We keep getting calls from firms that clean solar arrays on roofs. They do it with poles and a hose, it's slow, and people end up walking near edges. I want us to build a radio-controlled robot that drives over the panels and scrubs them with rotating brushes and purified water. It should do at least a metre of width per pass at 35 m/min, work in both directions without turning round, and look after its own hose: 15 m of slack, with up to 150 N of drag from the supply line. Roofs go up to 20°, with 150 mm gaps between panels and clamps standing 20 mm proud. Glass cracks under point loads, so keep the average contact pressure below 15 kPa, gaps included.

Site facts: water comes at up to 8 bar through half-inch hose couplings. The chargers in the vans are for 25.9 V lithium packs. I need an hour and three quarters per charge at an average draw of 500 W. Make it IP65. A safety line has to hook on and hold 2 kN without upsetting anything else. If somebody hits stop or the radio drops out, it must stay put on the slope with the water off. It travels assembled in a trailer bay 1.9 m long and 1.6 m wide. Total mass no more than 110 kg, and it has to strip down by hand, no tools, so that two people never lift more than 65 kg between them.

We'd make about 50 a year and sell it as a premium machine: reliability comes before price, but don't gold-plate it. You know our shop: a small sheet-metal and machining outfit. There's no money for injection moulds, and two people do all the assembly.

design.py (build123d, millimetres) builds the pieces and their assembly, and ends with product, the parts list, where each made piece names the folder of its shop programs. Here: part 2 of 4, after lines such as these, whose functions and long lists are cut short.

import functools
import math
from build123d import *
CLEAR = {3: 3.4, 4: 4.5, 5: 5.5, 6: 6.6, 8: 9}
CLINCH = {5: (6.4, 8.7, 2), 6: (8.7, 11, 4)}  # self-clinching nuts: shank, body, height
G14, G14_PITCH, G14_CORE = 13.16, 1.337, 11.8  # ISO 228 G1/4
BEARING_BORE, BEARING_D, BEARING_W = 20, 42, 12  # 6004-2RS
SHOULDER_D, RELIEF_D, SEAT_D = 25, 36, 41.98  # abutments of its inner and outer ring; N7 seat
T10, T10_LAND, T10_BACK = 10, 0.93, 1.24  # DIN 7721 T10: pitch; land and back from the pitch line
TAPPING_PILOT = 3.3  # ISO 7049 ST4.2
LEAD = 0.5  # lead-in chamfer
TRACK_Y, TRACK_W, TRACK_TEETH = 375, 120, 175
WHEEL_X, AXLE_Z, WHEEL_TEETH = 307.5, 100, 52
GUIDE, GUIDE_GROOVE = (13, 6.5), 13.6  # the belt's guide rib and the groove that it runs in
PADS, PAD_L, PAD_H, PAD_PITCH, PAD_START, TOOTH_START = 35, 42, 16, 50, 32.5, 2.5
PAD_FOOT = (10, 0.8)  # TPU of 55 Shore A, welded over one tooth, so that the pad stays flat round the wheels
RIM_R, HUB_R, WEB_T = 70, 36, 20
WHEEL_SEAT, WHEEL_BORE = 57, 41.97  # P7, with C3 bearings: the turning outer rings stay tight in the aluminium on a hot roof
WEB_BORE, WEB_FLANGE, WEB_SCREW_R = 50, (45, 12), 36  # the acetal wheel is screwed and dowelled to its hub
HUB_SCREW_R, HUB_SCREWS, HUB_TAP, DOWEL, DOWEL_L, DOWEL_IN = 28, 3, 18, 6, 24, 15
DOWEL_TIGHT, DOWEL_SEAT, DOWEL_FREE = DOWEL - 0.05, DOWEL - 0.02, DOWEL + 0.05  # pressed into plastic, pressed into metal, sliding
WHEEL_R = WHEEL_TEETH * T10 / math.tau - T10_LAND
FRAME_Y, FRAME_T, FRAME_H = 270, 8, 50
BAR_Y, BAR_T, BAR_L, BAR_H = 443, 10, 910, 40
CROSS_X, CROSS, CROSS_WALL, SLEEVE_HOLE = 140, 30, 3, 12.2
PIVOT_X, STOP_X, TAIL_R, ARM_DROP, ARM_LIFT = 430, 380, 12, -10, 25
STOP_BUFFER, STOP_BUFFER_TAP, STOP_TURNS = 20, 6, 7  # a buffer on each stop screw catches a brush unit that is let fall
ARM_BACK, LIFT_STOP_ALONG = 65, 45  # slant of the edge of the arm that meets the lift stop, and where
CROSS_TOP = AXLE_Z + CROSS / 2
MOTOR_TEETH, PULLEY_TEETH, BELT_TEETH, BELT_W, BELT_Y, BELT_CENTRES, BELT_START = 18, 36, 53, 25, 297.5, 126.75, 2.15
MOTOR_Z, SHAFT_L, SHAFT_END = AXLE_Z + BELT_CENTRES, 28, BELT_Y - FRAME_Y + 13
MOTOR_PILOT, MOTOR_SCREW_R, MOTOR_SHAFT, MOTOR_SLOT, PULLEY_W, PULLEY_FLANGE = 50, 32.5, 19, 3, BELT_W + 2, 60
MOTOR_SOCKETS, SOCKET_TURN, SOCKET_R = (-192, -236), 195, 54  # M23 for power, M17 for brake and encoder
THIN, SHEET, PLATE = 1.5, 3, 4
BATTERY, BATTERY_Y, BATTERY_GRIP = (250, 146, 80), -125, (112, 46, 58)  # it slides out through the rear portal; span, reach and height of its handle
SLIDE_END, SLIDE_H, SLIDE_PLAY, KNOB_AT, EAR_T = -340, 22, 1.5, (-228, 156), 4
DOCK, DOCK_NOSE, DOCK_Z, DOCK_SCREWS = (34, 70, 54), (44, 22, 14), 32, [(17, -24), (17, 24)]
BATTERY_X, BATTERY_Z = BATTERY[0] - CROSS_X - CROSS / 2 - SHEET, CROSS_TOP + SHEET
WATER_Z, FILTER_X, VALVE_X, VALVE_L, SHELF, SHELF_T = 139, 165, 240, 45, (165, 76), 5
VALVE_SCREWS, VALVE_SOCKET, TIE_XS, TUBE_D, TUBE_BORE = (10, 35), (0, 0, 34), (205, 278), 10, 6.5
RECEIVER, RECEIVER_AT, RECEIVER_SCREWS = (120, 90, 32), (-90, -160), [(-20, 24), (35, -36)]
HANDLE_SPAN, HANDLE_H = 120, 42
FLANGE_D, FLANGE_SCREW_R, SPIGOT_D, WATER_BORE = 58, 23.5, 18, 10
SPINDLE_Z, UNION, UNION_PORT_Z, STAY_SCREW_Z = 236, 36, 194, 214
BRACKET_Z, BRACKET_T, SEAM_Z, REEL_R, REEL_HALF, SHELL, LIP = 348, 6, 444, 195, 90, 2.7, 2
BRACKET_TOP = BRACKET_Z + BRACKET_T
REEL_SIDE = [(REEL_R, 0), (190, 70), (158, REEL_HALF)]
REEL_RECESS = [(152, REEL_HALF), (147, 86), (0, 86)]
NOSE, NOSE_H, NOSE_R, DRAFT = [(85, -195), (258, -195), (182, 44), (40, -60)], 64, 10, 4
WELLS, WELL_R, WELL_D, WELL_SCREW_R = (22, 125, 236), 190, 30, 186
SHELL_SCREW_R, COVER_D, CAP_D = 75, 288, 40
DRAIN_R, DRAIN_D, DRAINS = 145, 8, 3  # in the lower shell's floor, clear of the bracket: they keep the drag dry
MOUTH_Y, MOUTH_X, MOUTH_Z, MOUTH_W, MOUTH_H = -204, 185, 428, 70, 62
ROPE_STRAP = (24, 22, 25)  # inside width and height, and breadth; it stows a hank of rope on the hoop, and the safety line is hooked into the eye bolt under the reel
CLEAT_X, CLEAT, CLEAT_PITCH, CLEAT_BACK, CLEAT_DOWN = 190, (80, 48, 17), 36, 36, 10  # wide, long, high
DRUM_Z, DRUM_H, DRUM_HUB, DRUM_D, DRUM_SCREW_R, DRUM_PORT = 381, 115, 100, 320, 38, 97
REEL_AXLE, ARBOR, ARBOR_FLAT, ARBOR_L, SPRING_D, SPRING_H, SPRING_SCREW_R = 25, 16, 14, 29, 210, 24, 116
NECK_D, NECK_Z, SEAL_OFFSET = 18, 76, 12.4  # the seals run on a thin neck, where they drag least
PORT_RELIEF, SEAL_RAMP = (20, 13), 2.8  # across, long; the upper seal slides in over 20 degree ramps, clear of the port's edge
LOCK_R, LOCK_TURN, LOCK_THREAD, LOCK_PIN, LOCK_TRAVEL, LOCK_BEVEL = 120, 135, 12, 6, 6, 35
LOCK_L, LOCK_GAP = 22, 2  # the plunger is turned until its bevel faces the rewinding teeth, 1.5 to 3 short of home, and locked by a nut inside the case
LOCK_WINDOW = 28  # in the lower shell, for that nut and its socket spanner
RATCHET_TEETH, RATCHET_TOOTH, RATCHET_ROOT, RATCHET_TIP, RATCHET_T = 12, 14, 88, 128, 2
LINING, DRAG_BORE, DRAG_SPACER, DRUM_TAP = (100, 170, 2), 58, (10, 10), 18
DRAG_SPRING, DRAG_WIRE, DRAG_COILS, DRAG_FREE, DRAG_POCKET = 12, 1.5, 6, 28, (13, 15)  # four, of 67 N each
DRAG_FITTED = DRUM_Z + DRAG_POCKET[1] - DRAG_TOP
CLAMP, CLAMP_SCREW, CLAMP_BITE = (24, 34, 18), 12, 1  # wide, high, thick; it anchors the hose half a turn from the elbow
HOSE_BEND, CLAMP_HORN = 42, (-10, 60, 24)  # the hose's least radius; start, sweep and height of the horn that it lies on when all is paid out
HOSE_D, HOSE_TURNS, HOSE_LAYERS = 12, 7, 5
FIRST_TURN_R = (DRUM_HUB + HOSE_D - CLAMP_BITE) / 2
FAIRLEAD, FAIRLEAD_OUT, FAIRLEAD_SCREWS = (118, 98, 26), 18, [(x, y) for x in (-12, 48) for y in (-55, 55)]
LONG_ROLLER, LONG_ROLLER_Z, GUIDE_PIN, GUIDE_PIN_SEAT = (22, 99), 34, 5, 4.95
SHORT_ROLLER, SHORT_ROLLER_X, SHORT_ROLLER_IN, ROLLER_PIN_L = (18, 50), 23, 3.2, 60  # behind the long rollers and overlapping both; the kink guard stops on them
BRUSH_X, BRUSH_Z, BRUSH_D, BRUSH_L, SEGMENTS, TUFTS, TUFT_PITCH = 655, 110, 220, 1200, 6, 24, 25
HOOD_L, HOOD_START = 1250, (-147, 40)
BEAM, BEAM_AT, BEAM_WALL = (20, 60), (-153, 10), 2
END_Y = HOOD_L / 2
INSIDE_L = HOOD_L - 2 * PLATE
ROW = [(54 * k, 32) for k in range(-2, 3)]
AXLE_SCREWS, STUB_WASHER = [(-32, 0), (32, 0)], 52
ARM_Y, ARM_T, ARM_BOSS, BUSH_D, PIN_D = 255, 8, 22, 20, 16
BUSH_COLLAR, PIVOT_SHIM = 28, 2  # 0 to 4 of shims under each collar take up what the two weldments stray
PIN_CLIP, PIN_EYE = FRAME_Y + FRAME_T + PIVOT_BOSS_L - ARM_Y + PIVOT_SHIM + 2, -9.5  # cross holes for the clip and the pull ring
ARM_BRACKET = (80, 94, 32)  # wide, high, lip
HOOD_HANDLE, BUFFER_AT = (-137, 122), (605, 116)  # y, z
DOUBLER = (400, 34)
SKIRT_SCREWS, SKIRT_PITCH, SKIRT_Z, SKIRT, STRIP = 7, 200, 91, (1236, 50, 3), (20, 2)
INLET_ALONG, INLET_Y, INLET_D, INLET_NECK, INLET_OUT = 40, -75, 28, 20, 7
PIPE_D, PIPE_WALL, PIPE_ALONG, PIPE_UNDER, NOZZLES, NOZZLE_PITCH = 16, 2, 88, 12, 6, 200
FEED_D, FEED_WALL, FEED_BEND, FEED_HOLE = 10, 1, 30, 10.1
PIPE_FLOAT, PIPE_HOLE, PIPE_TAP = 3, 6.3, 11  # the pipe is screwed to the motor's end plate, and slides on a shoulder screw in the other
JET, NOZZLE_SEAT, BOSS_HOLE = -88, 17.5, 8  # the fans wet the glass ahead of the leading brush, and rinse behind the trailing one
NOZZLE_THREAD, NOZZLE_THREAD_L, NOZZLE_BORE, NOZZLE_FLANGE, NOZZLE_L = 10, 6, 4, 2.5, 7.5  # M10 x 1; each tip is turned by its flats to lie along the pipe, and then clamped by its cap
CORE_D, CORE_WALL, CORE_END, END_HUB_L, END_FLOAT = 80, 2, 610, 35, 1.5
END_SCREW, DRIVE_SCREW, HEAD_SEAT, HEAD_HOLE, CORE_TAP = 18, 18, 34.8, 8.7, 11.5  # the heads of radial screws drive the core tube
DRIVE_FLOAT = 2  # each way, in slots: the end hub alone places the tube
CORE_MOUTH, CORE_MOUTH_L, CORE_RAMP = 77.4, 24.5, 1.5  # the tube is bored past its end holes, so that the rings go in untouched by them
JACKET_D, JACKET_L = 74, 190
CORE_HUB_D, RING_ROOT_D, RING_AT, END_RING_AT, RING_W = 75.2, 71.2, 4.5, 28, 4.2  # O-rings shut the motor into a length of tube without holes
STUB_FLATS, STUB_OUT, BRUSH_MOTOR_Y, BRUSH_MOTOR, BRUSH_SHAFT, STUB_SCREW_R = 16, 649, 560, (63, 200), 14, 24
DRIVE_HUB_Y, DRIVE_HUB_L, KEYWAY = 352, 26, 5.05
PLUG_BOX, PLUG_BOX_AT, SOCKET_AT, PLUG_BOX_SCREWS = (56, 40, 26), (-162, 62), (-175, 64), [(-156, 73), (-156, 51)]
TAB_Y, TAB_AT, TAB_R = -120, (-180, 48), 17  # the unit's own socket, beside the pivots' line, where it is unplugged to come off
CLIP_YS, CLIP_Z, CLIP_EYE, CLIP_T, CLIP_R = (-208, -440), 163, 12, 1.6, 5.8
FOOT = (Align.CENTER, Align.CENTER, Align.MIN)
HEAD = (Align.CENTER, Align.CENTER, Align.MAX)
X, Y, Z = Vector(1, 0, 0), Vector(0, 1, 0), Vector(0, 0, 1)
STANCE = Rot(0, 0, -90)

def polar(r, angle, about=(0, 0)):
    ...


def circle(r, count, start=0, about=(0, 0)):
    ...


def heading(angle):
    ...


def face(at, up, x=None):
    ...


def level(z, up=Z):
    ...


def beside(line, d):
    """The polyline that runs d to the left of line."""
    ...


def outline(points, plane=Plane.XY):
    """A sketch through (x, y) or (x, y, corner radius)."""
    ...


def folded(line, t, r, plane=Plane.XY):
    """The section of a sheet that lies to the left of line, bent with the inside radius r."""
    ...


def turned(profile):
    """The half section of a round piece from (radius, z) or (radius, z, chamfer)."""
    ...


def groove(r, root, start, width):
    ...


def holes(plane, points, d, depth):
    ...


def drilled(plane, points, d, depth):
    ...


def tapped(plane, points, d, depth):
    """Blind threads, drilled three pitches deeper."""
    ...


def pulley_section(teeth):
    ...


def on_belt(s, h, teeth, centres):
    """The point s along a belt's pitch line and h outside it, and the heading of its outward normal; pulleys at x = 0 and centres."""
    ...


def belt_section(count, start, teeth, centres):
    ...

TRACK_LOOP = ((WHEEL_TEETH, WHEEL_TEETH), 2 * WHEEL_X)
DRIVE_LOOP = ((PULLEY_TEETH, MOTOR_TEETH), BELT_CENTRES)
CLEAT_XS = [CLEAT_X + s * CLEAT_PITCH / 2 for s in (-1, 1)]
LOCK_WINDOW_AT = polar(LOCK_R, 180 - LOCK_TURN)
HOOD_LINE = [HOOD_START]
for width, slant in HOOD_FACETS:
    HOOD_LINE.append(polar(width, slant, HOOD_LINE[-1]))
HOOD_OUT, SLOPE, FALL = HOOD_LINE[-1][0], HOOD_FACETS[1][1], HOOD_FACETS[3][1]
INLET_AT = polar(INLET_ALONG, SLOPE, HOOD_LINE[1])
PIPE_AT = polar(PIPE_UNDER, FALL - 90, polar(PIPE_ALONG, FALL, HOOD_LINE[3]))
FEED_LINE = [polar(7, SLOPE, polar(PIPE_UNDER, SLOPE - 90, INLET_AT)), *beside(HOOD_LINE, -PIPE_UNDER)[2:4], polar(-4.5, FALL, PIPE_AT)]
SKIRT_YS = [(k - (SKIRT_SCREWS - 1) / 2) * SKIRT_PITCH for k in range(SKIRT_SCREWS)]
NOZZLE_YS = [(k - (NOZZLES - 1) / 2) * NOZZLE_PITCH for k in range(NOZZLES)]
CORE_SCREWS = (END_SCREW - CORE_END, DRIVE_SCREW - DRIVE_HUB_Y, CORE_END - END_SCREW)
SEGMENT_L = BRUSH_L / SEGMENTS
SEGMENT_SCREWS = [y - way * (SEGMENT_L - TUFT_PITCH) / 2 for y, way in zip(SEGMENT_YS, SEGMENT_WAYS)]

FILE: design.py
def make_reel_axle():
    base = BRACKET_TOP
    r, drum, port = REEL_AXLE / 2 - 0.06, DRUM_Z - base, DRUM_Z + DRUM_PORT - base
    neck, arbor, top = NECK_D / 2 - 0.06, drum + DRUM_H + THIN, SEAM_Z + REEL_RECESS[-1][1] - SHELL - base
    with BuildPart() as axle:
        revolve(turned([(0, 15), (SPIGOT_D / 2, 15), (SPIGOT_D / 2, 0, 1), (FLANGE_D / 2, 0, LEAD), (FLANGE_D / 2, 8, LEAD), (17, 8), (17, drum, LEAD), (r, drum),
                        (r, drum + NECK_Z - 1, 1), (neck, drum + NECK_Z - 1), *groove(neck, NECK_D / 2 - 1.7, port - SEAL_OFFSET - 1.4, 2.8),
                        *groove(neck, 7.5, port - 6, 12), *groove(neck, NECK_D / 2 - 1.7, port + SEAL_OFFSET - 1.4, 2.8),
                        (neck, arbor, LEAD), (ARBOR / 2, arbor), (ARBOR / 2, top, LEAD), (0, top)]))
        holes(level(0, -Z), [(0, 0)], WATER_BORE, port + 3.5)
        holes(face((r, 0, port), X), [(0, 0)], 7, 2 * r)
        holes(level(8), circle(FLANGE_SCREW_R, 4, 45), CLEAR[5], 8)
        tapped(level(top), [(0, 0)], 6, 16)
        with Locations((ARBOR_FLAT, 0, arbor)):  # flat for the spring's arbor
            Box(ARBOR, ARBOR, top - arbor, align=FOOT, mode=Mode.SUBTRACT)
    return axle.part


def make_drum_hub():
    r, neck, (wide, long) = DRUM_HUB / 2, NECK_D / 2, PORT_RELIEF
    relief = [(neck, long / 2 + SEAL_RAMP), (wide / 2, long / 2), (wide / 2, -long / 2), (neck, -long / 2 - SEAL_RAMP)]
    with BuildPart() as hub:
        revolve(turned([(REEL_AXLE / 2, 0, 1), (r, 0, LEAD), (r, DRUM_H, LEAD), (neck, DRUM_H, LEAD), *[(u, DRUM_PORT + z) for u, z in relief],
                        (neck, NECK_Z + SEAL_RAMP), (wide / 2, NECK_Z), (REEL_AXLE / 2, NECK_Z)]))
        tapped(face((-r, 0, DRUM_PORT), -X, Z), [(-CLAMP_SCREW, 0), (CLAMP_SCREW, 0)], 5, 14)
        for end in (level(0, -Z), level(DRUM_H)):
            tapped(end, circle(DRUM_SCREW_R, 4, 45), 5, DRUM_TAP)
        holes(level(0, -Z), circle(DRUM_SCREW_R, 4), *DRAG_POCKET)
        port = face((r, 0, DRUM_PORT), X)
        for d, depth in ((22, 2), (G14, 13), (G14_CORE, r)):
            holes(port, [(0, 0)], d, depth)
    return hub.part


def make_drag_plate():
    """Hangs under the drum on four spacers"""
    with BuildPart() as plate:
        add(make_ring(DRAG_BORE, LINING[1], SHEET))
        holes(level(SHEET), circle(DRUM_SCREW_R, 4, 45), CLEAR[5], SHEET)
    return plate.part


def make_pressure_plate():
    """Slides on the spacers, under the springs"""
    with BuildPart() as plate:
        add(make_drag_plate())
        holes(level(SHEET), circle(DRUM_SCREW_R, 4, 45), DRAG_SPACER[0] + 0.5, SHEET)
    return plate.part


def make_ratchet_disc():
    with BuildPart() as disc:
        with BuildSketch():
            Circle(RATCHET_ROOT)
            with PolarLocations(RATCHET_TIP / 2, RATCHET_TEETH):
                RectangleRounded(RATCHET_TIP, RATCHET_TOOTH, 2)
            Circle(LINING[0] / 2, mode=Mode.SUBTRACT)
        extrude(amount=RATCHET_T)
    return disc.part


def make_drag_ring():
    """Lies round the spacers, and centres the ratchet disc"""
    return make_ring(2 * DRUM_SCREW_R + DRAG_SPACER[0] + 0.4, LINING[0] - 0.6, 2 * LINING[2] + RATCHET_T - 0.4)


def make_drag_spring():
    return make_ring(DRAG_SPRING - 2 * DRAG_WIRE, DRAG_SPRING, DRAG_FITTED)


def make_hose_clamp():
    (wide, high, thick), (start, turn, horn_h), r = CLAMP, CLAMP_HORN, DRUM_HUB / 2
    centre, end = polar(FIRST_TURN_R + HOSE_BEND, start), 180 + start + turn
    tip = polar(HOSE_BEND + HOSE_D, end, centre)
    with BuildPart() as clamp:
        extrude(outline([(0, -wide / 2), (r + thick, -wide / 2), (r + thick, wide / 2, 5), (0, wide / 2)]), high / 2, both=True)
        with BuildSketch():
            add(outline([(r, -7), (r + thick, -7), (*polar(HOSE_BEND / 2, end, centre), 5), tip, (r, tip[1])]))
            with Locations(centre):
                Circle(HOSE_BEND - 2, mode=Mode.INTERSECT)
        extrude(amount=horn_h / 2, both=True)
        Cylinder(r, high, mode=Mode.SUBTRACT)
        for about in ((0, 0), centre):  # the groove follows the hub, then the horn
            with BuildSketch(Plane.XZ.rotated((0, 0, start))), Locations((r - CLAMP_BITE, 0)):
                SlotOverall(2 * HOSE_D, HOSE_D)
            revolve(axis=Axis((*about, 0), Z), revolution_arc=90, mode=Mode.SUBTRACT)
        holes(face((r + thick, 0, 0), X, Z), [(-CLAMP_SCREW, 0), (CLAMP_SCREW, 0)], CLEAR[5], thick + 1)
    return clamp.part


def make_drum_flange():
    with BuildPart() as flange:
        Cylinder(DRUM_D / 2, THIN, align=FOOT)
        top = level(THIN)
        holes(top, [(0, 0)], 40, THIN)
        holes(top, circle(DRUM_SCREW_R, 4, 45), CLEAR[5], THIN)
        holes(top, circle(SPRING_SCREW_R, 3, 30), CLINCH[5][0], THIN)
        holes(top, circle(DRUM_SCREW_R, 4), DRAG_POCKET[0], THIN)
        holes(top, circle(141, 12), 24, THIN)
    return flange.part


@functools.cache
def reel_body(wall, upper):
    """One half of the reel's case as a solid, wall inside its skin, dome up; the lower half's nose lies on the other hand."""
    line = REEL_SIDE + (REEL_RECESS if upper else [(0, REEL_HALF)])
    radii = [0, 10 - wall, *((4 - wall, 4 - wall, 1 + wall) if upper else (10 - wall,)), 0]
    side = [(*p, r) for p, r in zip(beside(line, wall), radii)]
    with BuildPart() as nose:
        extrude(outline(beside(NOSE[-1:] + NOSE + NOSE[:1], wall)[1:-1]), NOSE_H - wall, taper=DRAFT)
        fillet([e for e in nose.edges() if e.center().Z > 1], NOSE_R - wall)
    with BuildPart() as body:
        revolve(outline([(0, 0), (side[0][0], 0), *side[1:]], Plane.YZ))
        add(nose.part)
        for well in [polar(WELL_R, a) for a in WELLS]:  # wells of the seam screws
            with Locations(well):
                Cone(WELL_D / 2 + wall, WELL_D / 2 + wall + 5, REEL_HALF, align=FOOT, mode=Mode.SUBTRACT)
            if not wall:
                fillet([e for e in body.edges(Select.NEW) if e.center().Z > 1], SHELL)
        if not upper:
            mirror(about=Plane.YZ, mode=Mode.REPLACE)
    return body.part


def reel_lip(upper):
    tip, flank = beside(NOSE, -LIP)[1:3]
    with BuildSketch() as lip:
        Circle(REEL_R + LIP)
        add(outline([(0, tip[1]), (*tip, NOSE_R + LIP), flank, (0, 0)]))
        if not upper:
            mirror(about=Plane.YZ, mode=Mode.REPLACE)
    return lip.face()


def reel_shell(upper):
    hand = 1 if upper else -1
    with BuildPart() as shell:
        add(reel_body(0, upper))
        extrude(reel_lip(upper), SHELL, dir=Z)
        add(reel_body(SHELL, upper), mode=Mode.SUBTRACT)
        with BuildSketch(face((hand * MOUTH_X, MOUTH_Y, hand * (MOUTH_Z - SEAM_Z)), -Y, X)):
            RectangleRounded(MOUTH_W + 10, MOUTH_H + 10, 8)
        extrude(amount=-20, mode=Mode.SUBTRACT)
        holes(level(SHELL), [(hand * x, y) for x, y in (polar(WELL_SCREW_R, a) for a in WELLS)], 5, SHELL)
        holes(level(REEL_HALF), [(0, 0)], 8 if upper else FLANGE_D + 2, 10)
        if not upper:
            holes(level(REEL_HALF), circle(SHELL_SCREW_R, 3, 90), 6, 10)
            holes(level(REEL_HALF), circle(DRAIN_R, DRAINS), DRAIN_D, 10)
            holes(level(REEL_HALF), [LOCK_WINDOW_AT], LOCK_WINDOW, 10)
        else:
            holes(level(NOSE_H), [(x, MOUTH_Y + CLEAT_BACK) for x in CLEAT_XS], 6, SHELL)
    return shell.part


def make_upper_shell():
    return reel_shell(True)


def make_lower_shell():
    return reel_shell(False)


def make_reel_cover():
    with BuildPart() as cover:
        Cylinder(COVER_D / 2, SHEET, align=FOOT)
        Hole(CLEAR[6] / 2)
    return cover.part


def make_reel_cap():
    with BuildPart() as cap:
        revolve(turned([(CLEAR[6] / 2, 0), (CAP_D / 2, 0), (CAP_D / 2, 5, 3), (CLEAR[6] / 2, 5)]))
    return cap.part


def make_fairlead():
    """Every edge stands back behind the rollers, so that the hose touches nothing else."""
    wide, high, deep = FAIRLEAD
    (d, long), lug = SHORT_ROLLER, MOUTH_H / 2 - 0.5
    with BuildPart() as frame:
        with BuildSketch():
            RectangleRounded(wide, high + 26, 8)
        extrude(amount=PLATE)
        with BuildSketch(Plane.YZ) as cheek:
            Rectangle(high, deep, align=(Align.CENTER, Align.MIN))
            fillet(cheek.vertices().group_by(Axis.Y)[-1], 10)
            with Locations((0, deep)):
                RectangleRounded(long, 2 * (deep - 10), 8, mode=Mode.SUBTRACT)
        extrude(amount=wide / 2, both=True)
        with Locations((0, 0, PLATE)):
            Box(LONG_ROLLER[1] + 1, high, deep, align=FOOT, mode=Mode.SUBTRACT)
        for x in (-SHORT_ROLLER_X, SHORT_ROLLER_X):  # lugs in the mouth plate's window, whose edges shut the pins in
            extrude(outline([(x - 6, 0), (x - 6, -SHORT_ROLLER_IN - 6, 5.5), (x + 6, -SHORT_ROLLER_IN - 6, 5.5), (x + 6, 0)], Plane.XZ), lug, both=True)
        with BuildSketch():
            Rectangle(2 * SHORT_ROLLER_X + d + 2, long + 1)
            RectangleRounded(2 * SHORT_ROLLER_X - 14, MOUTH_H, 4)
        extrude(amount=deep, both=True, mode=Mode.SUBTRACT)
        holes(Plane.YZ.offset(wide / 2), [(s * LONG_ROLLER_Z, FAIRLEAD_OUT) for s in (-1, 1)], GUIDE_PIN_SEAT, wide)
        holes(face((0, lug, -SHORT_ROLLER_IN), Y, X), [(s * SHORT_ROLLER_X, 0) for s in (-1, 1)], DOWEL_TIGHT, 2 * lug)
        holes(level(PLATE), FAIRLEAD_SCREWS, CLEAR[4], PLATE)
    return frame.part


def guide_roller(d, length, pin):
    bore = pin / 2 + 0.1
    with BuildPart() as roller:
        revolve(turned([(bore, -length / 2), (d / 2, -length / 2, 1), (d / 2, length / 2, 1), (bore, length / 2)]))
    return roller.part


def make_guide_axle():  # knurled at its upper end
    return make_dowel(GUIDE_PIN, FAIRLEAD[0])


def make_long_roller():
    return guide_roller(*LONG_ROLLER, GUIDE_PIN)


def make_short_roller():
    return guide_roller(*SHORT_ROLLER, DOWEL)


# Brush unit

def make_hood():
    with BuildPart() as hood:
        extrude(folded(HOOD_LINE[::-1], THIN, 2, Plane.XZ), END_Y, both=True)
        outer = face((HOOD_OUT, 0, -BRUSH_Z), X, Y)
        holes(outer, [(HOOD_HANDLE[0] + s * HANDLE_SPAN / 2, HOOD_HANDLE[1]) for s in (-1, 1)], CLEAR[6], THIN)
        holes(outer, [(s * BUFFER_AT[0], BUFFER_AT[1]) for s in (-1, 1)], CLEAR[6], THIN)
        holes(outer, [(y, SKIRT_Z) for y in SKIRT_YS], CLEAR[4], THIN)
        holes(face((HOOD_START[0] + THIN, 0, -BRUSH_Z), X, Y), [(y, CLIP_Z + CLIP_EYE) for y in CLIP_YS], CLEAR[4], THIN)
        normal = polar(1, SLOPE + 90)
        holes(face((INLET_AT[0], INLET_Y, INLET_AT[1]), (normal[0], 0, normal[1])).offset(1), [(0, 0)], INLET_NECK + 2, 4)
    return hood.part


def make_handle_doubler():
    with BuildPart() as doubler:
        with BuildSketch():
            RectangleRounded(*DOUBLER, 8)
        extrude(amount=SHEET)
        holes(level(SHEET), [(s * HANDLE_SPAN / 2, 0) for s in (-1, 1)], CLEAR[6], SHEET)
    return doubler.part


def make_end_plate():
    inside = beside(HOOD_LINE, -THIN - 0.1)
    (x, z), (w, h), low = BEAM_AT, BEAM, ROW[0][1] - 14
    with BuildPart() as plate:
        extrude(outline([inside[0], *[(*p, 3) for p in inside[1:-1]], (*inside[-1], 2), (inside[-1][0] - 20, inside[-1][1], 4), (inside[-1][0] - 20, low, 8),
                         (x + w, low, 8), (x + w, z - h / 2, 4), (x - w / 2, z - h / 2, 1), (x - w / 2, z + h / 2, 1)]), PLATE)
        holes(level(PLATE), ROW, CLINCH[5][0], PLATE)
        holes(level(PLATE), [PIPE_AT], PIPE_HOLE, PLATE)
    return plate.part


def make_brush_beam():
    with BuildPart() as beam:
        with BuildSketch(Plane.XZ):
            Rectangle(*BEAM)
            Rectangle(BEAM[0] - 2 * BEAM_WALL, BEAM[1] - 2 * BEAM_WALL, mode=Mode.SUBTRACT)
        extrude(amount=INSIDE_L / 2, both=True)
        holes(level(-BEAM[1] / 2, -Z), [(0, -500), (0, 500)], 5, BEAM_WALL)  # vents and drains
    return beam.part


def make_arm_bracket():
    wide, high, lip = ARM_BRACKET
    with BuildPart() as bracket:
        extrude(folded([(0, 0), (0, high), (-lip, high)], SHEET, 4, Plane.XZ), wide / 2, both=True)
    return bracket.part


def make_socket_tab():
    (x, z), beam = TAB_AT, BEAM_AT[0] - BEAM[0] / 2
    with BuildPart() as tab:
        extrude(outline([(beam, 0), (beam, z + TAB_R, 8), (x - TAB_R, z + TAB_R, 12), (x - TAB_R, z - TAB_R, 12), (beam - 6, 0)]), SHEET)
        holes(level(SHEET), [TAB_AT], 16.4, SHEET)
    return tab.part


def make_brush_arm():  # its tail deepens toward the pivot
    reach = BRUSH_X + BEAM_AT[0] - BEAM[0] / 2 - SHEET - PIVOT_X
    top, tail = ARM_BRACKET[1] - 6 - SHEET, (STOP_X - PIVOT_X, 0)
    with BuildPart() as arm:
        with BuildSketch():
            add(outline([polar(TAIL_R, 259, tail), (0, -ARM_BOSS, 30), (reach, -2), (reach, top - 6), (reach - 6, top), ((top - TAIL_R) / math.tan(math.radians(ARM_BACK)), top),
                         (*polar(20, ARM_BACK, (0, TAIL_R)), 20), (-ARM_BOSS, TAIL_R, 30), polar(TAIL_R, 90, tail)]))
            with Locations(tail):
                Circle(TAIL_R)
        extrude(amount=ARM_T)
        holes(level(ARM_T), [(0, 0)], BUSH_D, ARM_T)
    return arm.part


def make_pivot_bush():  # it reaches through the arm with any shims, and the pin's head bears on its end
    bore, seat, long = PIN_D / 2 + 0.1, BUSH_D / 2 + 0.04, FRAME_Y - ARM_Y - 0.5
    with BuildPart() as bush:
        revolve(turned([(bore, -PIVOT_SHIM), (seat, -PIVOT_SHIM, LEAD), (seat, ARM_T + PIVOT_SHIM), (BUSH_COLLAR / 2, ARM_T + PIVOT_SHIM), (BUSH_COLLAR / 2, long, LEAD), (bore, long)]))
    return bush.part


def make_pivot_pin():
    r, head = PIN_D / 2 - 0.05, BUSH_D / 2 + 3
    with BuildPart() as pin:
        revolve(turned([(0, -14), (4, -14, LEAD), (4, -4), (head, -4, 1), (head, 0, LEAD), (r, 0), (r, PIN_CLIP + 7, 2), (0, PIN_CLIP + 7)]))
        holes(face((r, 0, PIN_CLIP), X), [(0, 0)], 3.5, PIN_D)
        holes(face((0, 4, PIN_EYE), Y), [(0, 0)], 4.5, 8)
    return pin.part


def bearing_plate(inboard):
    with BuildPart() as plate:
        extrude(outline([(140, 46, 3), *inboard, (40, -42, 20), (140, -28, 4)]), PLATE)
        holes(level(PLATE), ROW, CLEAR[5], PLATE)
        holes(level(PLATE), AXLE_SCREWS, CLINCH[5][0], PLATE)
        holes(level(PLATE), [(0, 0)], BEARING_BORE + 0.3, PLATE)
    return plate.part


def make_bearing_plate():
    return bearing_plate([(-160, 46, 3), (-160, -18, 4), (-40, -42, 20)])


def make_motor_plate():
    with BuildPart() as plate:
        add(bearing_plate([(-126, 46, 6), (-126, 86, 6), (-192, 86, 6), (-192, 36, 10), (-80, -42, 20)]))
        holes(level(PLATE), [SOCKET_AT], 20, PLATE)
        holes(level(PLATE), PLUG_BOX_SCREWS, 4, PLATE)
    return plate.part


def make_torque_plate():
    with BuildPart() as plate:
        extrude(outline([(64, 44, 6), (-64, 44, 6), (-64, -10, 10), (-36, -38, 10), (50, -38, 10), (64, -10, 10)]), PLATE)
        with BuildSketch():
            Circle(BEARING_BORE / 2 + 0.15)
            Rectangle(STUB_FLATS + 0.25, 2 * BEARING_BORE, mode=Mode.INTERSECT)
        extrude(amount=PLATE, mode=Mode.SUBTRACT)
        holes(level(PLATE), ROW[1:-1] + AXLE_SCREWS, CLEAR[5], PLATE)
    return plate.part


def make_stub_washer():
    return make_ring(BEARING_BORE + 0.5, STUB_WASHER, PLATE)


def make_oval_flange():
    with BuildPart() as flange:
        extrude(outline([(56, 0, 10), (0, 24, 20), (-56, 0, 10), (0, -24, 20)]), PLATE)
        holes(level(PLATE), AXLE_SCREWS, CLEAR[5], PLATE)
        holes(level(PLATE), [(0, 0)], CLEAR[8], PLATE)
    return flange.part


def make_core_tube():
    r, end, step = CORE_D / 2, CORE_END - 3, CORE_END - CORE_MOUTH_L
    mouth = [(r, end), (CORE_MOUTH / 2, end), (CORE_MOUTH / 2, step), (r - CORE_WALL, step - CORE_RAMP)]
    with BuildPart() as tube:
        revolve(turned(mouth + [(u, -z) for u, z in mouth[::-1]]))
        holes(Plane.YZ.offset(r), [(0, z) for z in CORE_SCREWS[::2]], HEAD_HOLE, CORE_D)
        with BuildSketch(Plane.YZ), Locations((0, CORE_SCREWS[1])):
            SlotCenterToCenter(2 * DRIVE_FLOAT, HEAD_HOLE, rotation=90)
        extrude(amount=CORE_D, both=True, mode=Mode.SUBTRACT)
        holes(face((0, r, 0), Y, Z), [(z, 0) for z in SEGMENT_SCREWS], TAPPING_PILOT, 4)
    return tube.part


def core_screw_holes(way, z):
    for s in (-1, 1):
        seat = face(s * HEAD_SEAT * way + z * Z, s * way)
        holes(seat.offset(5), [(0, 0)], HEAD_HOLE, 5)
        tapped(seat, [(0, 0)], 5, CORE_TAP)


def make_end_hub():
    r, land, seat = CORE_HUB_D / 2, CORE_MOUTH / 2 - 0.05, SEAT_D / 2
    with BuildPart() as hub:
        revolve(turned([(seat, 0, LEAD), (CORE_D / 2 - 0.2, 0, LEAD), (CORE_D / 2 - 0.2, 3), (land, 3), (land, BEARING_W + 1, LEAD), (r, BEARING_W + 1), *groove(r, RING_ROOT_D / 2, END_RING_AT, RING_W),
                        (r, END_HUB_L, 1), (RELIEF_D / 2, END_HUB_L), (RELIEF_D / 2, BEARING_W), (seat, BEARING_W)]))
        core_screw_holes(X, END_SCREW)
        for s in (-1, 1):  # room for the tip of a segment's screw
            drilled(face((0, s * r, CORE_END + SEGMENT_SCREWS[0]), s * Y), [(0, 0)], 7, 4)
    return hub.part

def make_drive_hub():
    r, bore = CORE_HUB_D / 2, BRUSH_SHAFT / 2
    with BuildPart() as hub:
        revolve(turned([(bore, 0), (r, 0, 1), *groove(r, RING_ROOT_D / 2, RING_AT, RING_W), (r, DRIVE_HUB_L, 1), (bore, DRIVE_HUB_L)]))
        Box(bore + 2.3, KEYWAY, DRIVE_HUB_L, align=(Align.MIN, Align.CENTER, Align.MIN), mode=Mode.SUBTRACT)  # DIN 6885 keyway
        core_screw_holes(Y, DRIVE_SCREW)
    return hub.part


def make_motor_jacket():
    """Sits on heat paste, and brings the motor's heat to within 1 mm of the core tube, which the wet brush cools"""
    bore, r = BRUSH_MOTOR[0] / 2 + 0.05, JACKET_D / 2
    with BuildPart() as jacket:
        revolve(turned([(bore, -JACKET_L / 2, LEAD), (r, -JACKET_L / 2, 1), (r, JACKET_L / 2, 1), (bore, JACKET_L / 2, LEAD)]))
        holes(face((r, 0, 0), X), [(0, 0)], 5, 7)
    return jacket.part


def make_motor_stub():
    r, flats, seat, top = BEARING_BORE / 2, STUB_OUT - END_Y - PLATE / 2, STUB_OUT - CORE_END, STUB_OUT - BRUSH_MOTOR_Y
    with BuildPart() as stub:
        revolve(turned([(5.25, 0), (r, 0, 1), (r, seat + BEARING_W), (SHOULDER_D / 2, seat + BEARING_W),
                        (SHOULDER_D / 2, top - 8, 2), (BRUSH_MOTOR[0] / 2, top - 8, LEAD), (BRUSH_MOTOR[0] / 2, top, LEAD), (12.45, top), (12.45, top + 2, LEAD), (5.25, top + 2)]))
        holes(level(0, -Z), [(0, 0)], 12, 10)
        holes(level(top), circle(STUB_SCREW_R, 4, 45), CLEAR[5], 8)
        with GridLocations(STUB_FLATS + r, 0, 2, 1):
            Box(r, 2 * r, flats, align=FOOT, mode=Mode.SUBTRACT)
    return stub.part


def make_stub_spacer():
    return make_ring(BEARING_BORE + 1, SHOULDER_D + 2, END_Y - CORE_END)


def make_idle_stub():  # its bearing floats, to take up the hood's length
    r, seat = BEARING_BORE / 2 - 0.02, END_Y + PLATE - CORE_END
    with BuildPart() as stub:
        revolve(turned([(0, 0), (r, 0, LEAD), *groove(r, SHOULDER_D / 2, seat - 8, 8 - END_FLOAT), (r, seat + BEARING_W + 2, 1), (0, seat + BEARING_W + 2)]))
        tapped(level(0, -Z), [(0, 0)], 8, 15)
    return stub.part


def make_spray_pipe():
    with BuildPart() as pipe:
        with BuildSketch(Plane.XZ.offset(PIPE_FLOAT / 2)):
            Circle(PIPE_D / 2)
            Circle(PIPE_D / 2 - PIPE_WALL, mode=Mode.SUBTRACT)
        extrude(amount=(INSIDE_L - PIPE_FLOAT) / 2 - 3, both=True)
        holes(face(heading(FALL) * (-PIPE_D / 2), -heading(FALL), Y), [(INLET_Y, 0)], FEED_HOLE, PIPE_D / 2 - 2)
        holes(face(heading(JET) * (PIPE_D / 2), heading(JET), Y), [(y, 0) for y in NOZZLE_YS], BOSS_HOLE, PIPE_D / 2)
    return pipe.part


def make_nozzle_boss():
    r, bore, foot, top = BOSS_HOLE / 2 - 0.05, NOZZLE_BORE / 2, PIPE_D / 2 - PIPE_WALL, NOZZLE_THREAD / 2
    start = NOZZLE_SEAT - NOZZLE_THREAD_L
    with BuildPart() as boss:
        revolve(turned([(bore, foot), (r, foot), (r, PIPE_D / 2), (top + 1, PIPE_D / 2), (top + 1, start - 2), (top - 0.75, start - 2), (top - 0.75, start), (top, start),
                        (top, NOZZLE_SEAT, LEAD), (bore, NOZZLE_SEAT)]))
    return boss.part


def make_pipe_plug():
    r = PIPE_D / 2 - PIPE_WALL - 0.05
    with BuildPart() as plug:
        revolve(turned([(0, 0), (PIPE_D / 2, 0, LEAD), (PIPE_D / 2, 3), (r, 3), (r, 20, LEAD), (0, 20)]))
        tapped(level(0, -Z), [(0, 0)], 5, PIPE_TAP)
    return plug.part


def make_feed_pipe():
    """Leads the water over the brush to the spray pipe"""
    with BuildPart() as pipe:
        with BuildLine(Plane.XZ) as path:
            FilletPolyline(*FEED_LINE, radius=FEED_BEND)
        with BuildSketch(face((FEED_LINE[0][0], 0, FEED_LINE[0][1]), heading(SLOPE))):
            Circle(FEED_D / 2)
            Circle(FEED_D / 2 - FEED_WALL, mode=Mode.SUBTRACT)
        sweep(path=path.line)
    return pipe.part


def make_inlet_boss():  # its neck is threaded M20 x 1.5
    r, neck, foot = INLET_D / 2, INLET_NECK / 2, -PIPE_UNDER - 9
    with BuildPart() as boss:
        revolve(turned([(0, foot), (r, foot, 1), (r, -THIN), (neck - 1.1, -THIN), (neck - 1.1, 1), (neck, 1), (neck, INLET_OUT, 1), (0, INLET_OUT)]))
        holes(level(INLET_OUT), [(0, 0)], G14, 10)
        holes(level(INLET_OUT), [(0, 0)], G14_CORE, INLET_OUT + PIPE_UNDER + 6)
        holes(face((r, 0, -PIPE_UNDER), X), [(0, 0)], FEED_HOLE, r - 2)
    return boss.part


def make_skirt():
    with BuildPart() as skirt:
        with Locations((0, STRIP[0] / 2)):
            Box(*SKIRT, align=(Align.CENTER, Align.MAX, Align.MIN))
        holes(level(SKIRT[2]), [(y, 0) for y in SKIRT_YS], CLEAR[4], SKIRT[2])
    return skirt.part


def make_skirt_strip():
    with BuildPart() as strip:
        Box(SKIRT[0], *STRIP, align=FOOT)
        holes(level(STRIP[1]), [(y, 0) for y in SKIRT_YS], CLEAR[4], STRIP[1])
    return strip.part


# Standard parts

@functools.cache
def make_cap_screw(d, length):  # ISO 4762
    head, key = {3: (5.5, 2.5), 4: (7, 3), 5: (8.5, 4), 6: (10, 5), 8: (13, 6)}[d]
    with BuildPart() as screw:
        revolve(turned([(0, -length), (d / 2, -length, d / 10), (d / 2, 0), (head / 2, 0), (head / 2, d, d / 10), (0, d)]))
        with BuildSketch(level(d)):
            RegularPolygon(key / 2, 6, major_radius=False)
        extrude(amount=-0.55 * d, mode=Mode.SUBTRACT)
    return screw.part


@functools.cache
def make_button_screw(d, length):  # ISO 7380
    head, key = {4: (7.6, 2.5), 5: (9.5, 3), 6: (10.5, 4), 8: (14, 5)}[d]
    with BuildPart() as screw:
        revolve(turned([(0, -length), (d / 2, -length, d / 10), (d / 2, 0), (head / 2, 0), (head / 2, 0.1 * d), (0.4 * head, 0.36 * d), (0.23 * head, 0.55 * d), (0, 0.55 * d)]))
        with BuildSketch(level(0.55 * d)):
            RegularPolygon(key / 2, 6, major_radius=False)
        extrude(amount=-0.33 * d, mode=Mode.SUBTRACT)
    return screw.part


def make_tapping_screw(length):  # ISO 7049 ST4.2
    with BuildPart() as screw:
        revolve(turned([(0, -length), (0.4, -length), (2.1, 3.4 - length), (2.1, 0), (4, 0), (4, 2), (2.6, 3.5), (0, 3.5)]))
        with Locations(level(3.5)), PolarLocations(0, 2, 0, 180):
            Box(4.4, 0.9, 2, align=HEAD, mode=Mode.SUBTRACT)
    return screw.part


def make_set_screw(d, length):  # ISO 4026
    with BuildPart() as screw:
        revolve(turned([(0, -length), (d / 2, -length, 0.6), (d / 2, 0), (0, 0)]))
        with BuildSketch():
            RegularPolygon(d / 4, 6, major_radius=False)
        extrude(amount=-2, mode=Mode.SUBTRACT)
    return screw.part


def hexagon(flats, z, height):
    with BuildSketch(level(z)) as sketch:
        RegularPolygon(flats / 2, 6, major_radius=False)
    extrude(sketch.sketch, height)


def make_hex_bolt(length):  # ISO 4017 M8
    with BuildPart() as bolt:
        revolve(turned([(0, -length), (4, -length, 0.6), (4, 0), (0, 0)]))
        hexagon(13, 0, 5.3)
    return bolt.part


def make_nut(d, flats, height, collar=0):  # ISO 4032, ISO 4035; with a collar ISO 10511
    with BuildPart() as nut:
        hexagon(flats, 0, height)
        if collar:
            Cylinder(0.44 * flats, collar, align=FOOT)
        Hole(d / 2)
    return nut.part


def make_ring(bore, d, height):
    with BuildPart() as ring:
        Cylinder(d / 2, height, align=FOOT)
        Hole(bore / 2)
    return ring.part


def make_clinch_nut(d):
    shank, body, height = CLINCH[d]
    with BuildPart() as nut:
        Cylinder(body / 2, height, align=FOOT)
        Cylinder(shank / 2, 0.9, align=HEAD)
        Hole(d / 2)
    return nut.part


def make_insert(d, length):
    with BuildPart() as insert:
        Cylinder(d / 2 + 0.5, length, align=HEAD)
        Hole(d / 2)
    return insert.part


def make_dowel(d, length):  # ISO 2338
    with BuildPart() as pin:
        revolve(turned([(0, 0), (d / 2, 0, LEAD), (d / 2, length, LEAD), (0, length)]))
    return pin.part


def make_circlip(root, width, thick):  # DIN 471
    with BuildPart() as clip:
        with BuildSketch():
            Circle(root / 2 + width)
            with Locations((root / 2 + 0.75 * width, 0)), GridLocations(0, 2.5 * width, 1, 2):
                Circle(0.9 * width)
                Circle(1, mode=Mode.SUBTRACT)
            Circle(root / 2, mode=Mode.SUBTRACT)
            Rectangle(root, 0.75 * width, align=(Align.MIN, Align.CENTER), mode=Mode.SUBTRACT)
        extrude(amount=thick)
    return clip.part


def make_eye_bolt():  # DIN 580 M10
    with BuildPart() as bolt:
        revolve(turned([(0, -17), (5, -17, 0.9), (5, 0), (12.5, 0), (12.5, 3.6), (3, 8), (0, 8)]))
        with Locations(face((0, 0, 22.6), Y)):
            Torus(17.5, 5)
    return bolt.part


def make_shoulder_screw():  # ISO 7379 6 x 10, M5
    with BuildPart() as screw:
        revolve(turned([(0, -9.5), (2.5, -9.5, LEAD), (2.5, 0), (3, 0), (3, 10), (5, 10), (5, 14.5, LEAD), (0, 14.5)]))
        with BuildSketch(level(14.5)):
            RegularPolygon(1.5, 6, major_radius=False)
        extrude(amount=-2.5, mode=Mode.SUBTRACT)
    return screw.part


def make_r_clip():  # DIN 11024 form, 3 wire
    wire, loop, bend, y, leg = 3, 8, 6, 10, 21
    grip = (PIN_D + wire) / 2
    x = math.sqrt((grip + bend) ** 2 - y ** 2)
    back, f, g = -x - math.sqrt((bend + loop) ** 2 - (y - loop) ** 2), loop / (loop + bend), grip / (grip + bend)
    with BuildPart() as clip:
        with BuildLine() as path:
            Line((leg, 0), (back, 0))
            arc = TangentArc((back, 0), (back + f * (-x - back), loop + f * (y - loop)), tangent=(-1, 0))
            for to in ((-g * x, g * y), (g * x, g * y), (x + 0.77 * bend, y - 0.64 * bend)):
                arc = TangentArc(arc @ 1, to, tangent=arc % 1)
        with BuildSketch(face((leg, 0, 0), -X)):
            Circle(wire / 2)
        sweep(path=path.line)
    return clip.part


def make_o_ring(bore, cord=2):
    with BuildPart() as ring:
        Torus((bore + cord) / 2, cord / 2)
    return ring.part


def make_key(size, length):  # DIN 6885 A
    with BuildPart() as key:
        with BuildSketch(Plane.YZ):
            SlotOverall(length, size, rotation=90)
        extrude(amount=size)
    return key.part


def make_gland(d, cable):
    flats, high = {12: (15, 20), 16: (19, 23)}[d]
    with BuildPart() as gland:
        revolve(turned([(0, -8), (d / 2, -8, LEAD), (d / 2, 8), (flats / 2 - 0.3, 8), (flats / 2 - 0.3, high, 2.5), (0, high)]))
        hexagon(flats, 0, 4.5)
        hexagon(flats, 7, 7)
        Hole(cable / 2)
    return gland.part


def make_vent():
    with BuildPart() as vent:
        Cylinder(6, 8, align=HEAD)
        hexagon(17, 0, 6)
        holes(level(-8, -Z), [(0, 0)], 7, 10)
    return vent.part


def make_p_clip():
    with BuildPart() as clip:
        with BuildSketch(Plane.XZ):
            with Locations((0, CLIP_R)):
                Circle(CLIP_R)
            Rectangle(CLIP_EYE + 6, CLIP_T, align=(Align.MIN, Align.MIN))
            with Locations((0, CLIP_R)):
                Circle(3.45, mode=Mode.SUBTRACT)
        extrude(amount=6, both=True)
        holes(level(CLIP_T), [(CLIP_EYE, 0)], 4.3, CLIP_T)
    return clip.part


def make_handle():
    half = HANDLE_SPAN / 2
    with BuildPart() as handle:
        with BuildLine(Plane.XZ) as bow:
            FilletPolyline((-half, 0), (-half, HANDLE_H - 7), (half, HANDLE_H - 7), (half, 0), radius=18)
        with BuildSketch(), Locations((-half, 0)):
            Ellipse(7, 10)
        sweep(path=bow.line)
        holes(level(0, -Z), [(-half, 0), (half, 0)], 6, 14)
    return handle.part


def make_buffer():
    with BuildPart() as buffer:
        Cylinder(12.5, 15, align=FOOT)
        fillet(buffer.edges().sort_by(Axis.Z)[-1], 5)
        holes(level(0, -Z), [(0, 0)], 6, 8)
    return buffer.part


def make_stop_buffer():
    with BuildPart() as buffer:
        revolve(turned([(0, 0), (STOP_BUFFER / 2, 0, 1), (STOP_BUFFER / 2, STOP_BUFFER), (0, STOP_BUFFER)]))
        holes(level(STOP_BUFFER), [(0, 0)], 8, STOP_BUFFER_TAP)
    return buffer.part


def make_rope_strap():
    """Peels open under load, so that it can't serve as an anchor"""
    wide, high, broad = ROPE_STRAP
    with BuildPart() as strap:
        with BuildSketch(Plane.YZ):
            RectangleRounded(wide + 2, high + 2, 1.5)
            RectangleRounded(wide, high, 0.5, mode=Mode.SUBTRACT)
        extrude(amount=broad / 2, both=True)
    return strap.part


def make_star_knob():  # DIN 6336, 32 with an M6 x 12 stud
    with BuildPart() as knob:
        revolve(turned([(0, -12), (3, -12, 0.6), (3, 0), (6, 0), (6, 10), (16, 10, 1), (16, 21, 3), (0, 21)]))
        holes(level(21), circle(18, 7), 9.6, 11)
    return knob.part


def make_plunger_body():
    with BuildPart() as body:
        revolve(turned([(0, -LOCK_L), (LOCK_THREAD / 2, -LOCK_L, 0.9), (LOCK_THREAD / 2, 0), (0, 0)]))
        hexagon(14, 0, 7)
        Hole(LOCK_PIN / 2 + 0.03)
    return body.part


def make_plunger_pin():
    tip = -LOCK_L - LOCK_TRAVEL
    with BuildPart() as pin:
        revolve(turned([(0, tip), (LOCK_PIN / 2, tip), (LOCK_PIN / 2, 7), (0, 7)]))
        revolve(outline([(0, 7), (7.5, 7), (7.5, 17, 4), (12.5, 22, 3), (12.5, 31, 5), (0, 31)], Plane.XZ))
        split(bisect_by=face((LOCK_PIN / 2 - 1, 0, tip), heading(90 - LOCK_BEVEL)))
    return pin.part


# Drive units

def make_track_belt():
    wide, deep = GUIDE
    with BuildPart() as belt:
        with BuildSketch(), Locations((WHEEL_X, 0)):  # guide rib
            SlotCenterToCenter(2 * WHEEL_X, 2 * WHEEL_R + 2)
            SlotCenterToCenter(2 * WHEEL_X, 2 * (WHEEL_R - deep), mode=Mode.SUBTRACT)
        extrude(amount=wide / 2, both=True)
        extrude(Pos(0, 0, -TRACK_W / 2) * belt_section(TRACK_TEETH, TOOTH_START, *TRACK_LOOP), TRACK_W, dir=Z, clean=False)
    return belt.part


def make_track_pad():
    foot, lift = PAD_FOOT
    side = [(foot / 2, 0), (foot / 2, lift), (PAD_L / 2, lift), (PAD_L / 2 - 2, PAD_H, 3)]
    with BuildPart() as pad:
        extrude(outline(side + [(-p[0], *p[1:]) for p in side[::-1]]), TRACK_W / 2, both=True)
        with BuildSketch(), Locations((0, PAD_H / 2)), GridLocations(PAD_L / 2, 0, 2, 1):  # cells that let it lie on the glass
            RectangleRounded(13, 10, 2)
        extrude(amount=TRACK_W / 2, both=True, mode=Mode.SUBTRACT)
    return pad.part


def make_drive_belt():
    with BuildPart() as belt:
        extrude(Pos(0, 0, -BELT_W / 2) * belt_section(BELT_TEETH, BELT_START, *DRIVE_LOOP), BELT_W, dir=Z)
    return belt.part


def make_motor_pulley():
    with BuildPart() as pulley:
        extrude(pulley_section(MOTOR_TEETH), PULLEY_W / 2, both=True)
        with Locations(level(-PULLEY_W / 2)):
            Cylinder(PULLEY_FLANGE / 2, THIN, align=HEAD)
        Hole(MOTOR_SHAFT / 2)
        Box(MOTOR_SHAFT / 2 + 2.8, 6, PULLEY_W + 2 * THIN, align=(Align.MIN, Align.CENTER, Align.CENTER), mode=Mode.SUBTRACT)
    return pulley.part


def make_track_gearbox():
    with BuildPart() as gearbox:
        revolve(turned([(0, -105), (40.5, -105), (40.5, 0, 1), (MOTOR_PILOT / 2, 0), (MOTOR_PILOT / 2, 5, LEAD), (12.55, 5), (12.55, -30), (0, -30)]))
        holes(Plane.XY, circle(MOTOR_SCREW_R, 4, 45), 6, 14)
    return gearbox.part


def make_track_motor_flange():
    with BuildPart() as flange:
        revolve(turned([(0, -140), (44, -140, 3), (44, -105, 2), (0, -105)]))
    return flange.part


def motor_socket(k):
    return face((*polar(SOCKET_R, SOCKET_TURN), MOTOR_SOCKETS[k]), (*polar(1, SOCKET_TURN), 0), Z).location


def make_track_motor():
    with BuildPart() as motor:
        revolve(turned([(0, -210), (40, -210), (40, -140), (0, -140)]))
        with Locations(motor_socket(0)):  # M23 socket
            Cylinder(11.5, 18, align=HEAD)
    return motor.part


def make_track_brake():
    with BuildPart() as brake:
        revolve(turned([(0, -255), (39, -255, 4), (39, -210), (0, -210)]))
        with Locations(motor_socket(1)):  # M17 socket
            Cylinder(8.5, 18, align=HEAD)
    return brake.part


def keyed_shaft(d, collar, start, end, key, key_l, depth, tap):
    with BuildPart() as shaft:
        revolve(turned([(0, -29.9), (collar / 2, -29.9), (collar / 2, start), (d / 2 - 0.01, start), (d / 2 - 0.01, end, LEAD), (0, end)]))
        with Locations((d / 2 - depth, 0, (start + end) / 2)):
            add(make_key(key, key_l), mode=Mode.SUBTRACT)
        holes(level(end), [(0, 0)], tap, 16)
    return shaft.part


def make_track_shaft():
    return keyed_shaft(MOTOR_SHAFT, 25, SHAFT_END - SHAFT_L, SHAFT_END, 6, 25, 3.5, 6)


def make_brush_motor():
    d, long = BRUSH_MOTOR
    with BuildPart() as motor:
        revolve(turned([(0, 2.5 - long), (12.5, 2.5 - long), (12.5, -long), (d / 2, -long, 1), (d / 2, 0, 1), (8.55, 0), (8.55, -30), (0, -30)]))
        holes(level(-long, -Z), circle(STUB_SCREW_R, 4, 45), 5, 10)
    return motor.part


def make_brush_shaft():
    start = BRUSH_MOTOR_Y - BRUSH_MOTOR[1] - DRIVE_HUB_Y
    return keyed_shaft(BRUSH_SHAFT, 17, start, start + DRIVE_HUB_L, 5, 20, 3, 5)


def make_brush_segment():
    """Tufts in helical rows on a sleeve; one is left out for the screw."""
    root, rings = CORE_D / 2 + 5, round(SEGMENT_L / TUFT_PITCH)
    with BuildPart() as tuft:
        for r, size in ((root - 1, 4), (BRUSH_D / 2 - 0.6, 12)):
            with BuildSketch(Plane.YZ.offset(r)):
                RegularPolygon(size, 6, rotation=30)
        loft(ruled=True)
    with BuildPart() as segment:
        Cylinder(root, SEGMENT_L)
        Cylinder(CORE_D / 2 + 0.25, SEGMENT_L, mode=Mode.SUBTRACT)
        seat = face((0, root, (TUFT_PITCH - SEGMENT_L) / 2), Y)
        holes(seat, [(0, 0)], 9, 1)
        holes(seat, [(0, 0)], 4.5, 7)
        with Locations(*[Pos(0, 0, (ring + 0.5) * TUFT_PITCH - SEGMENT_L / 2) * Rot(0, 0, 90 + 360 / TUFTS * (k + ring / 4))
                         for ring in range(rings) for k in range(TUFTS) if ring or k]):
            add(tuft.part, clean=False)
    return segment.part


def make_spring_case():
    with BuildPart() as case:
        Cylinder(SPRING_D / 2, SPRING_H, align=FOOT)
        with PolarLocations(SPRING_D / 2, 3, 30):
            Box(36, 18, 4, align=FOOT)
        holes(level(4), circle(SPRING_SCREW_R, 3, 30), CLEAR[5], 4)
        holes(level(0, -Z), [(0, 0)], 2 * DRUM_SCREW_R + 14, 4)
        Hole(15.05)
    return case.part


def make_spring_arbor():
    with BuildPart() as arbor:
        Cylinder(15, ARBOR_L, align=FOOT)
        with BuildSketch():
            Circle(ARBOR / 2 + 0.05)
            split(bisect_by=face((ARBOR_FLAT - ARBOR / 2 + 0.05, 0, 0), -X))
        extrude(amount=ARBOR_L, mode=Mode.SUBTRACT)
    return arbor.part


# Electric units

def make_battery():
    long, wide, high = BATTERY
    span, reach, grip_z = BATTERY_GRIP
    back, ear = face((-long, 0, 0), -X, -Y), (BATTERY_Y - KNOB_AT[0], KNOB_AT[1] - BATTERY_Z)
    with BuildPart() as battery:
        Box(*BATTERY, align=(Align.MAX, Align.CENTER, Align.MIN))
        fillet(battery.edges().filter_by(lambda e: e.center().X > 1 - long), 6)
        with BuildSketch(back):  # end cap, with an ear for the knob
            RectangleRounded(wide, high, 6, align=(Align.CENTER, Align.MIN))
            with Locations((ear[0] - 20, ear[1])):
                SlotCenterToCenter(40, 32)
        extrude(amount=EAR_T)
        holes(back.offset(EAR_T), [ear], 7, EAR_T)
        with BuildLine(level(grip_z)) as bow:
            FilletPolyline((-long, -span / 2), (-long - reach, -span / 2), (-long - reach, span / 2), (-long, span / 2), radius=14)
        with BuildSketch(back), Locations((span / 2, grip_z)):
            Circle(7)
        sweep(path=bow.line)
        with Locations(back), Locations((0, 24)):  # its switch
            Cylinder(9, EAR_T + 2, align=FOOT)
        with BuildSketch(Plane.YZ), Locations((0, DOCK_Z)):  # socket for the dock
            RectangleRounded(DOCK_NOSE[0] + 0.4, DOCK_NOSE[1] + 0.4, 8)
        extrude(amount=-DOCK_NOSE[2] - 1, mode=Mode.SUBTRACT)
    return battery.part


def make_battery_dock():
    with BuildPart() as dock:
        Box(*DOCK, align=(Align.MIN, Align.CENTER, Align.MIN))
        fillet(dock.edges().filter_by(Axis.X).group_by(Axis.Z)[-1], 6)
        with BuildSketch(Plane.YZ), Locations((0, DOCK_Z)):
            RectangleRounded(*DOCK_NOSE[:2], 8)
        extrude(amount=-DOCK_NOSE[2])
        chamfer(dock.edges().group_by(Axis.X)[0], 2.5)
        holes(level(0, -Z), DOCK_SCREWS, 5, 12)
    return dock.part


def make_receiver():
    with BuildPart() as receiver:
        with BuildSketch():
            RectangleRounded(*RECEIVER[:2], 10)
        extrude(amount=RECEIVER[2])
        chamfer(receiver.edges().group_by(Axis.Z)[-1], 4)
        Cylinder(8, RECEIVER[2] + 3, align=FOOT)  # link button
        with Locations(face((0, RECEIVER[1] / 2, 16), Y)):
            Cylinder(7, 14, align=FOOT)
        holes(level(8), RECEIVER_SCREWS, 4, 8)
    return receiver.part


def make_stop_button():
    with BuildPart() as button:
        revolve(turned([(0, -14), (11, -14), (11, 0), (14.75, 0), (14.75, 11), (9, 11), (9, 20), (20, 20), (20, 39, 6), (0, 39)]))
    return button.part


def make_stop_contacts():
    with BuildPart() as contacts:
        Cylinder(18, 48, align=HEAD)
        holes(Plane.XY, [(0, 0)], 22, 12)
        with Locations(face((0, -15, -36), -Y)):
            Cylinder(6, 13, align=FOOT)
    return contacts.part


def make_plug_box():
    with BuildPart() as box:
        with Locations(PLUG_BOX_AT):
            Box(*PLUG_BOX, align=FOOT)
        fillet(box.edges().filter_by(Axis.Z), 8)
        chamfer(box.edges().group_by(Axis.Z)[-1], 2)
        with Locations(SOCKET_AT):  # M12 power socket
            Cylinder(8, 10, align=HEAD)
        with Locations(face((PLUG_BOX_AT[0] + PLUG_BOX[0] / 2, PLUG_BOX_AT[1], 16), X)):
            Cylinder(7, 12, align=FOOT)
        holes(level(PLUG_BOX[2]), PLUG_BOX_SCREWS, CLEAR[4], PLUG_BOX[2])
        holes(level(PLUG_BOX[2]), PLUG_BOX_SCREWS, 8, 5)
    return box.part


def make_brush_socket():  # M12 power, with an M16 neck and a moulded lead behind
    with BuildPart() as socket:
        revolve(turned([(0, -24), (5, -24), (6.5, -10), (8, -10, LEAD), (8, 14), (0, 14)]))
        hexagon(19, 0, 4)
    return socket.part


# Water

def make_push_fitting():
    with BuildPart() as fitting:
        revolve(turned([(0, -7), (G14 / 2, -7, LEAD), (G14 / 2, 0), (8.4, 0), (8.4, 21), (7, 21), (7, 24), (0, 24)]))
        hexagon(17, 0, 5.5)
        Hole(TUBE_BORE / 2)  # with the tube's end in it
    return fitting.part


def make_elbow():
    with BuildPart() as elbow:
        revolve(turned([(0, -7), (G14 / 2, -7, LEAD), (G14 / 2, 0), (7.5, 0), (7.5, 16.5), (0, 16.5)]))
        hexagon(16, 0, 5.5)
        with Locations(face((-9, 0, 16.5), X)):
            Cylinder(9, 36, align=FOOT)
        holes(level(-7, -Z), [(0, 0)], 7, 23.5)
        holes(face((27, 0, 16.5), X), [(0, 0)], TUBE_BORE, 32)
    return elbow.part


def make_union_body():
    with BuildPart() as body:
        Box(UNION, UNION, 44, align=HEAD)
        chamfer(body.edges().filter_by(Axis.Z), 3)
        holes(Plane.XY, [(0, 0)], 14.1, 36)
        port = face((UNION / 2, 0, UNION_PORT_Z - SPINDLE_Z + 12), X)
        holes(port, [(0, 0)], G14, UNION)
        holes(face((0, -UNION / 2, STAY_SCREW_Z - SPINDLE_Z + 12), -Y, X), [(-10, 0), (10, 0)], 4, 10)
    return body.part


def make_union_rotor():
    with BuildPart() as rotor:
        Cylinder(G14 / 2, 8, align=FOOT)
        Cylinder(7, 32, align=HEAD)
        hexagon(19, -11, 11)
        Hole(4)
    return rotor.part


def make_filter():
    long = VALVE_X - FILTER_X
    with BuildPart() as strainer:
        revolve(turned([(G14 / 2, 0), (12, 0), (12, 8), (18, 8, 3), (18, long - 8, 3), (12, long - 8), (12, long), (G14 / 2, long), (G14 / 2, long + 8), (4, long + 8), (4, 9), (G14 / 2, 9)]))
    return strainer.part


def make_valve():
    foot = WATER_Z - CROSS_TOP - SHELF_T
    with BuildPart() as valve:
        with Locations((0, 0, -foot)):
            Box(VALVE_L, 30, foot + 14, align=(Align.MIN, Align.CENTER, Align.MIN))
        fillet(valve.edges().filter_by(Axis.X).group_by(Axis.Z)[-1], 6)
        with BuildSketch(level(14)), Locations((VALVE_L / 2, 0)):  # coil
            RectangleRounded(30, 22, 4)
        extrude(amount=28)
        with Locations(face(VALVE_SOCKET, X)):  # M8 socket
            Cylinder(4, 10, align=FOOT)
        holes(Plane.YZ.offset(VALVE_L), [(0, 0)], 8, VALVE_L)
        for port in (face((0, 0, 0), -X), face((VALVE_L, 0, 0), X)):
            holes(port, [(0, 0)], G14, 10)
        holes(level(-foot, -Z), [(x, 0) for x in VALVE_SCREWS], 4, 8)
    return valve.part


def make_hose_coil():
    r, eye, out = HOSE_D / 2, DRUM_HUB / 2 + 1, DRUM_HUB / 2 + HOSE_LAYERS * HOSE_D
    with BuildPart() as coil:
        with BuildSketch(Plane.XZ):
            with Locations((eye, 0)):
                Rectangle(out - r - eye, HOSE_TURNS * HOSE_D, align=(Align.MIN, Align.MIN))
            with Locations((eye, HOSE_TURNS * HOSE_D)):  # the two inner layers stop a turn short, under the clamp
                Rectangle(2 * HOSE_D, HOSE_D, align=(Align.MIN, Align.MAX), mode=Mode.SUBTRACT)
            with Locations(*[(out - r, r + k * HOSE_D) for k in range(HOSE_TURNS)]):
                Circle(r - 0.2)
        revolve()
    return coil.part


def make_kink_guard():
    with BuildPart() as guard:
        ribs = [p for k in range(8) for p in ((9.5 + 0.7 * k, 10 * k - 80), (11.5 + 0.7 * k, 10 * k - 77), (11.5 + 0.7 * k, 10 * k - 73))]
        revolve(turned([(HOSE_D / 2, -80), *ribs, (15, 0), (HOSE_D / 2, 0)]))
    return guard.part


def make_coupling():
    with BuildPart() as coupling:
        revolve(turned([(0, 0), (13, 0), (13, 14), (18, 14, 2), (18, 38, 2), (11, 38), (11, 68, 2), (0, 68)]))
        hexagon(30, 2, 10)
        hexagon(26, 46, 12)
        Hole(HOSE_D / 2)
        holes(level(68), [(0, 0)], 16, 20)
    return coupling.part


def make_nozzle():
    with BuildPart() as nozzle:
        revolve(turned([(NOZZLE_BORE / 2, 0), (4.3, 0), (4.3, NOZZLE_FLANGE), (3, NOZZLE_FLANGE), (3, NOZZLE_L), (0.55, NOZZLE_L), (0.55, NOZZLE_L - 3)]))
        with Locations((0, 0, NOZZLE_L)):
            Box(1, 10, 1.5, align=HEAD, mode=Mode.SUBTRACT)
            with GridLocations(7, 0, 2, 1):  # flats, along the fan
                Box(2, 10, 3, align=HEAD, mode=Mode.SUBTRACT)
    return nozzle.part


def make_nozzle_cap():
    with BuildPart() as cap:
        hexagon(12, -7.5, 9)
        Hole(3.1)
        holes(Plane.XY, [(0, 0)], NOZZLE_THREAD, 7.5)
    return cap.part


def at(x, y, z, up=Z, way=None):
    """A place whose Z points up and whose X points that way."""
    up = Vector(up)
    return Location(Plane((x, y, z), x_dir=way or (Y if abs(up.X) > 0.9 else X), z_dir=up))


def both(*places):
    """The places on one half of the robot, then on the other."""
    return [Rot(0, 0, turn) * place for turn in (0, 180) for place in places]


def stood(point):
    """A point or way of the robot's own frame, as it stands."""
    return [round(v, 6) + 0.0 for v in (STANCE * Pos(Vector(point))).position]


def on_hood(point, y, up=-Y, way=None):
    return at(BRUSH_X + point[0], y, BRUSH_Z + point[1], up, way)


if __name__ == "__main__":
    frame_out, bar_out, portal_out = -FRAME_Y - FRAME_T, -BAR_Y - BAR_T, CROSS_X + CROSS / 2 + SHEET
    drive_wheel = at(WHEEL_X, -TRACK_Y, AXLE_Z, Y, heading(on_belt(TOOTH_START + 62 * T10, 0, *TRACK_LOOP)[1]))
    idler_wheel = at(-WHEEL_X, -TRACK_Y, AXLE_Z, Y, heading(on_belt(TOOTH_START + 150 * T10, 0, *TRACK_LOOP)[1]))
    wheel_seats = [at(x, -TRACK_Y + s * WHEEL_SEAT, AXLE_Z, -s * Y) for x in (WHEEL_X, -WHEEL_X) for s in (-1, 1)]
    web_seats = [w * at(*p, -WEB_T / 2, -Z) for w in both(drive_wheel, idler_wheel) for p in circle(WEB_SCREW_R, HUB_SCREWS)]
    track = at(-WHEEL_X, -TRACK_Y, AXLE_Z, -Y)
    pads = [track * Pos(p) * Rot(0, 0, a - 90) for p, a in (on_belt(PAD_START + k * PAD_PITCH, T10_BACK, *TRACK_LOOP) for k in range(PADS))]
    motor = at(WHEEL_X, -FRAME_Y, MOTOR_Z, -Y)
    motor_shaft = at(WHEEL_X, -FRAME_Y, MOTOR_Z, -Y, heading(90 + on_belt(BELT_START + 13 * T10, 0, *DRIVE_LOOP)[1]))
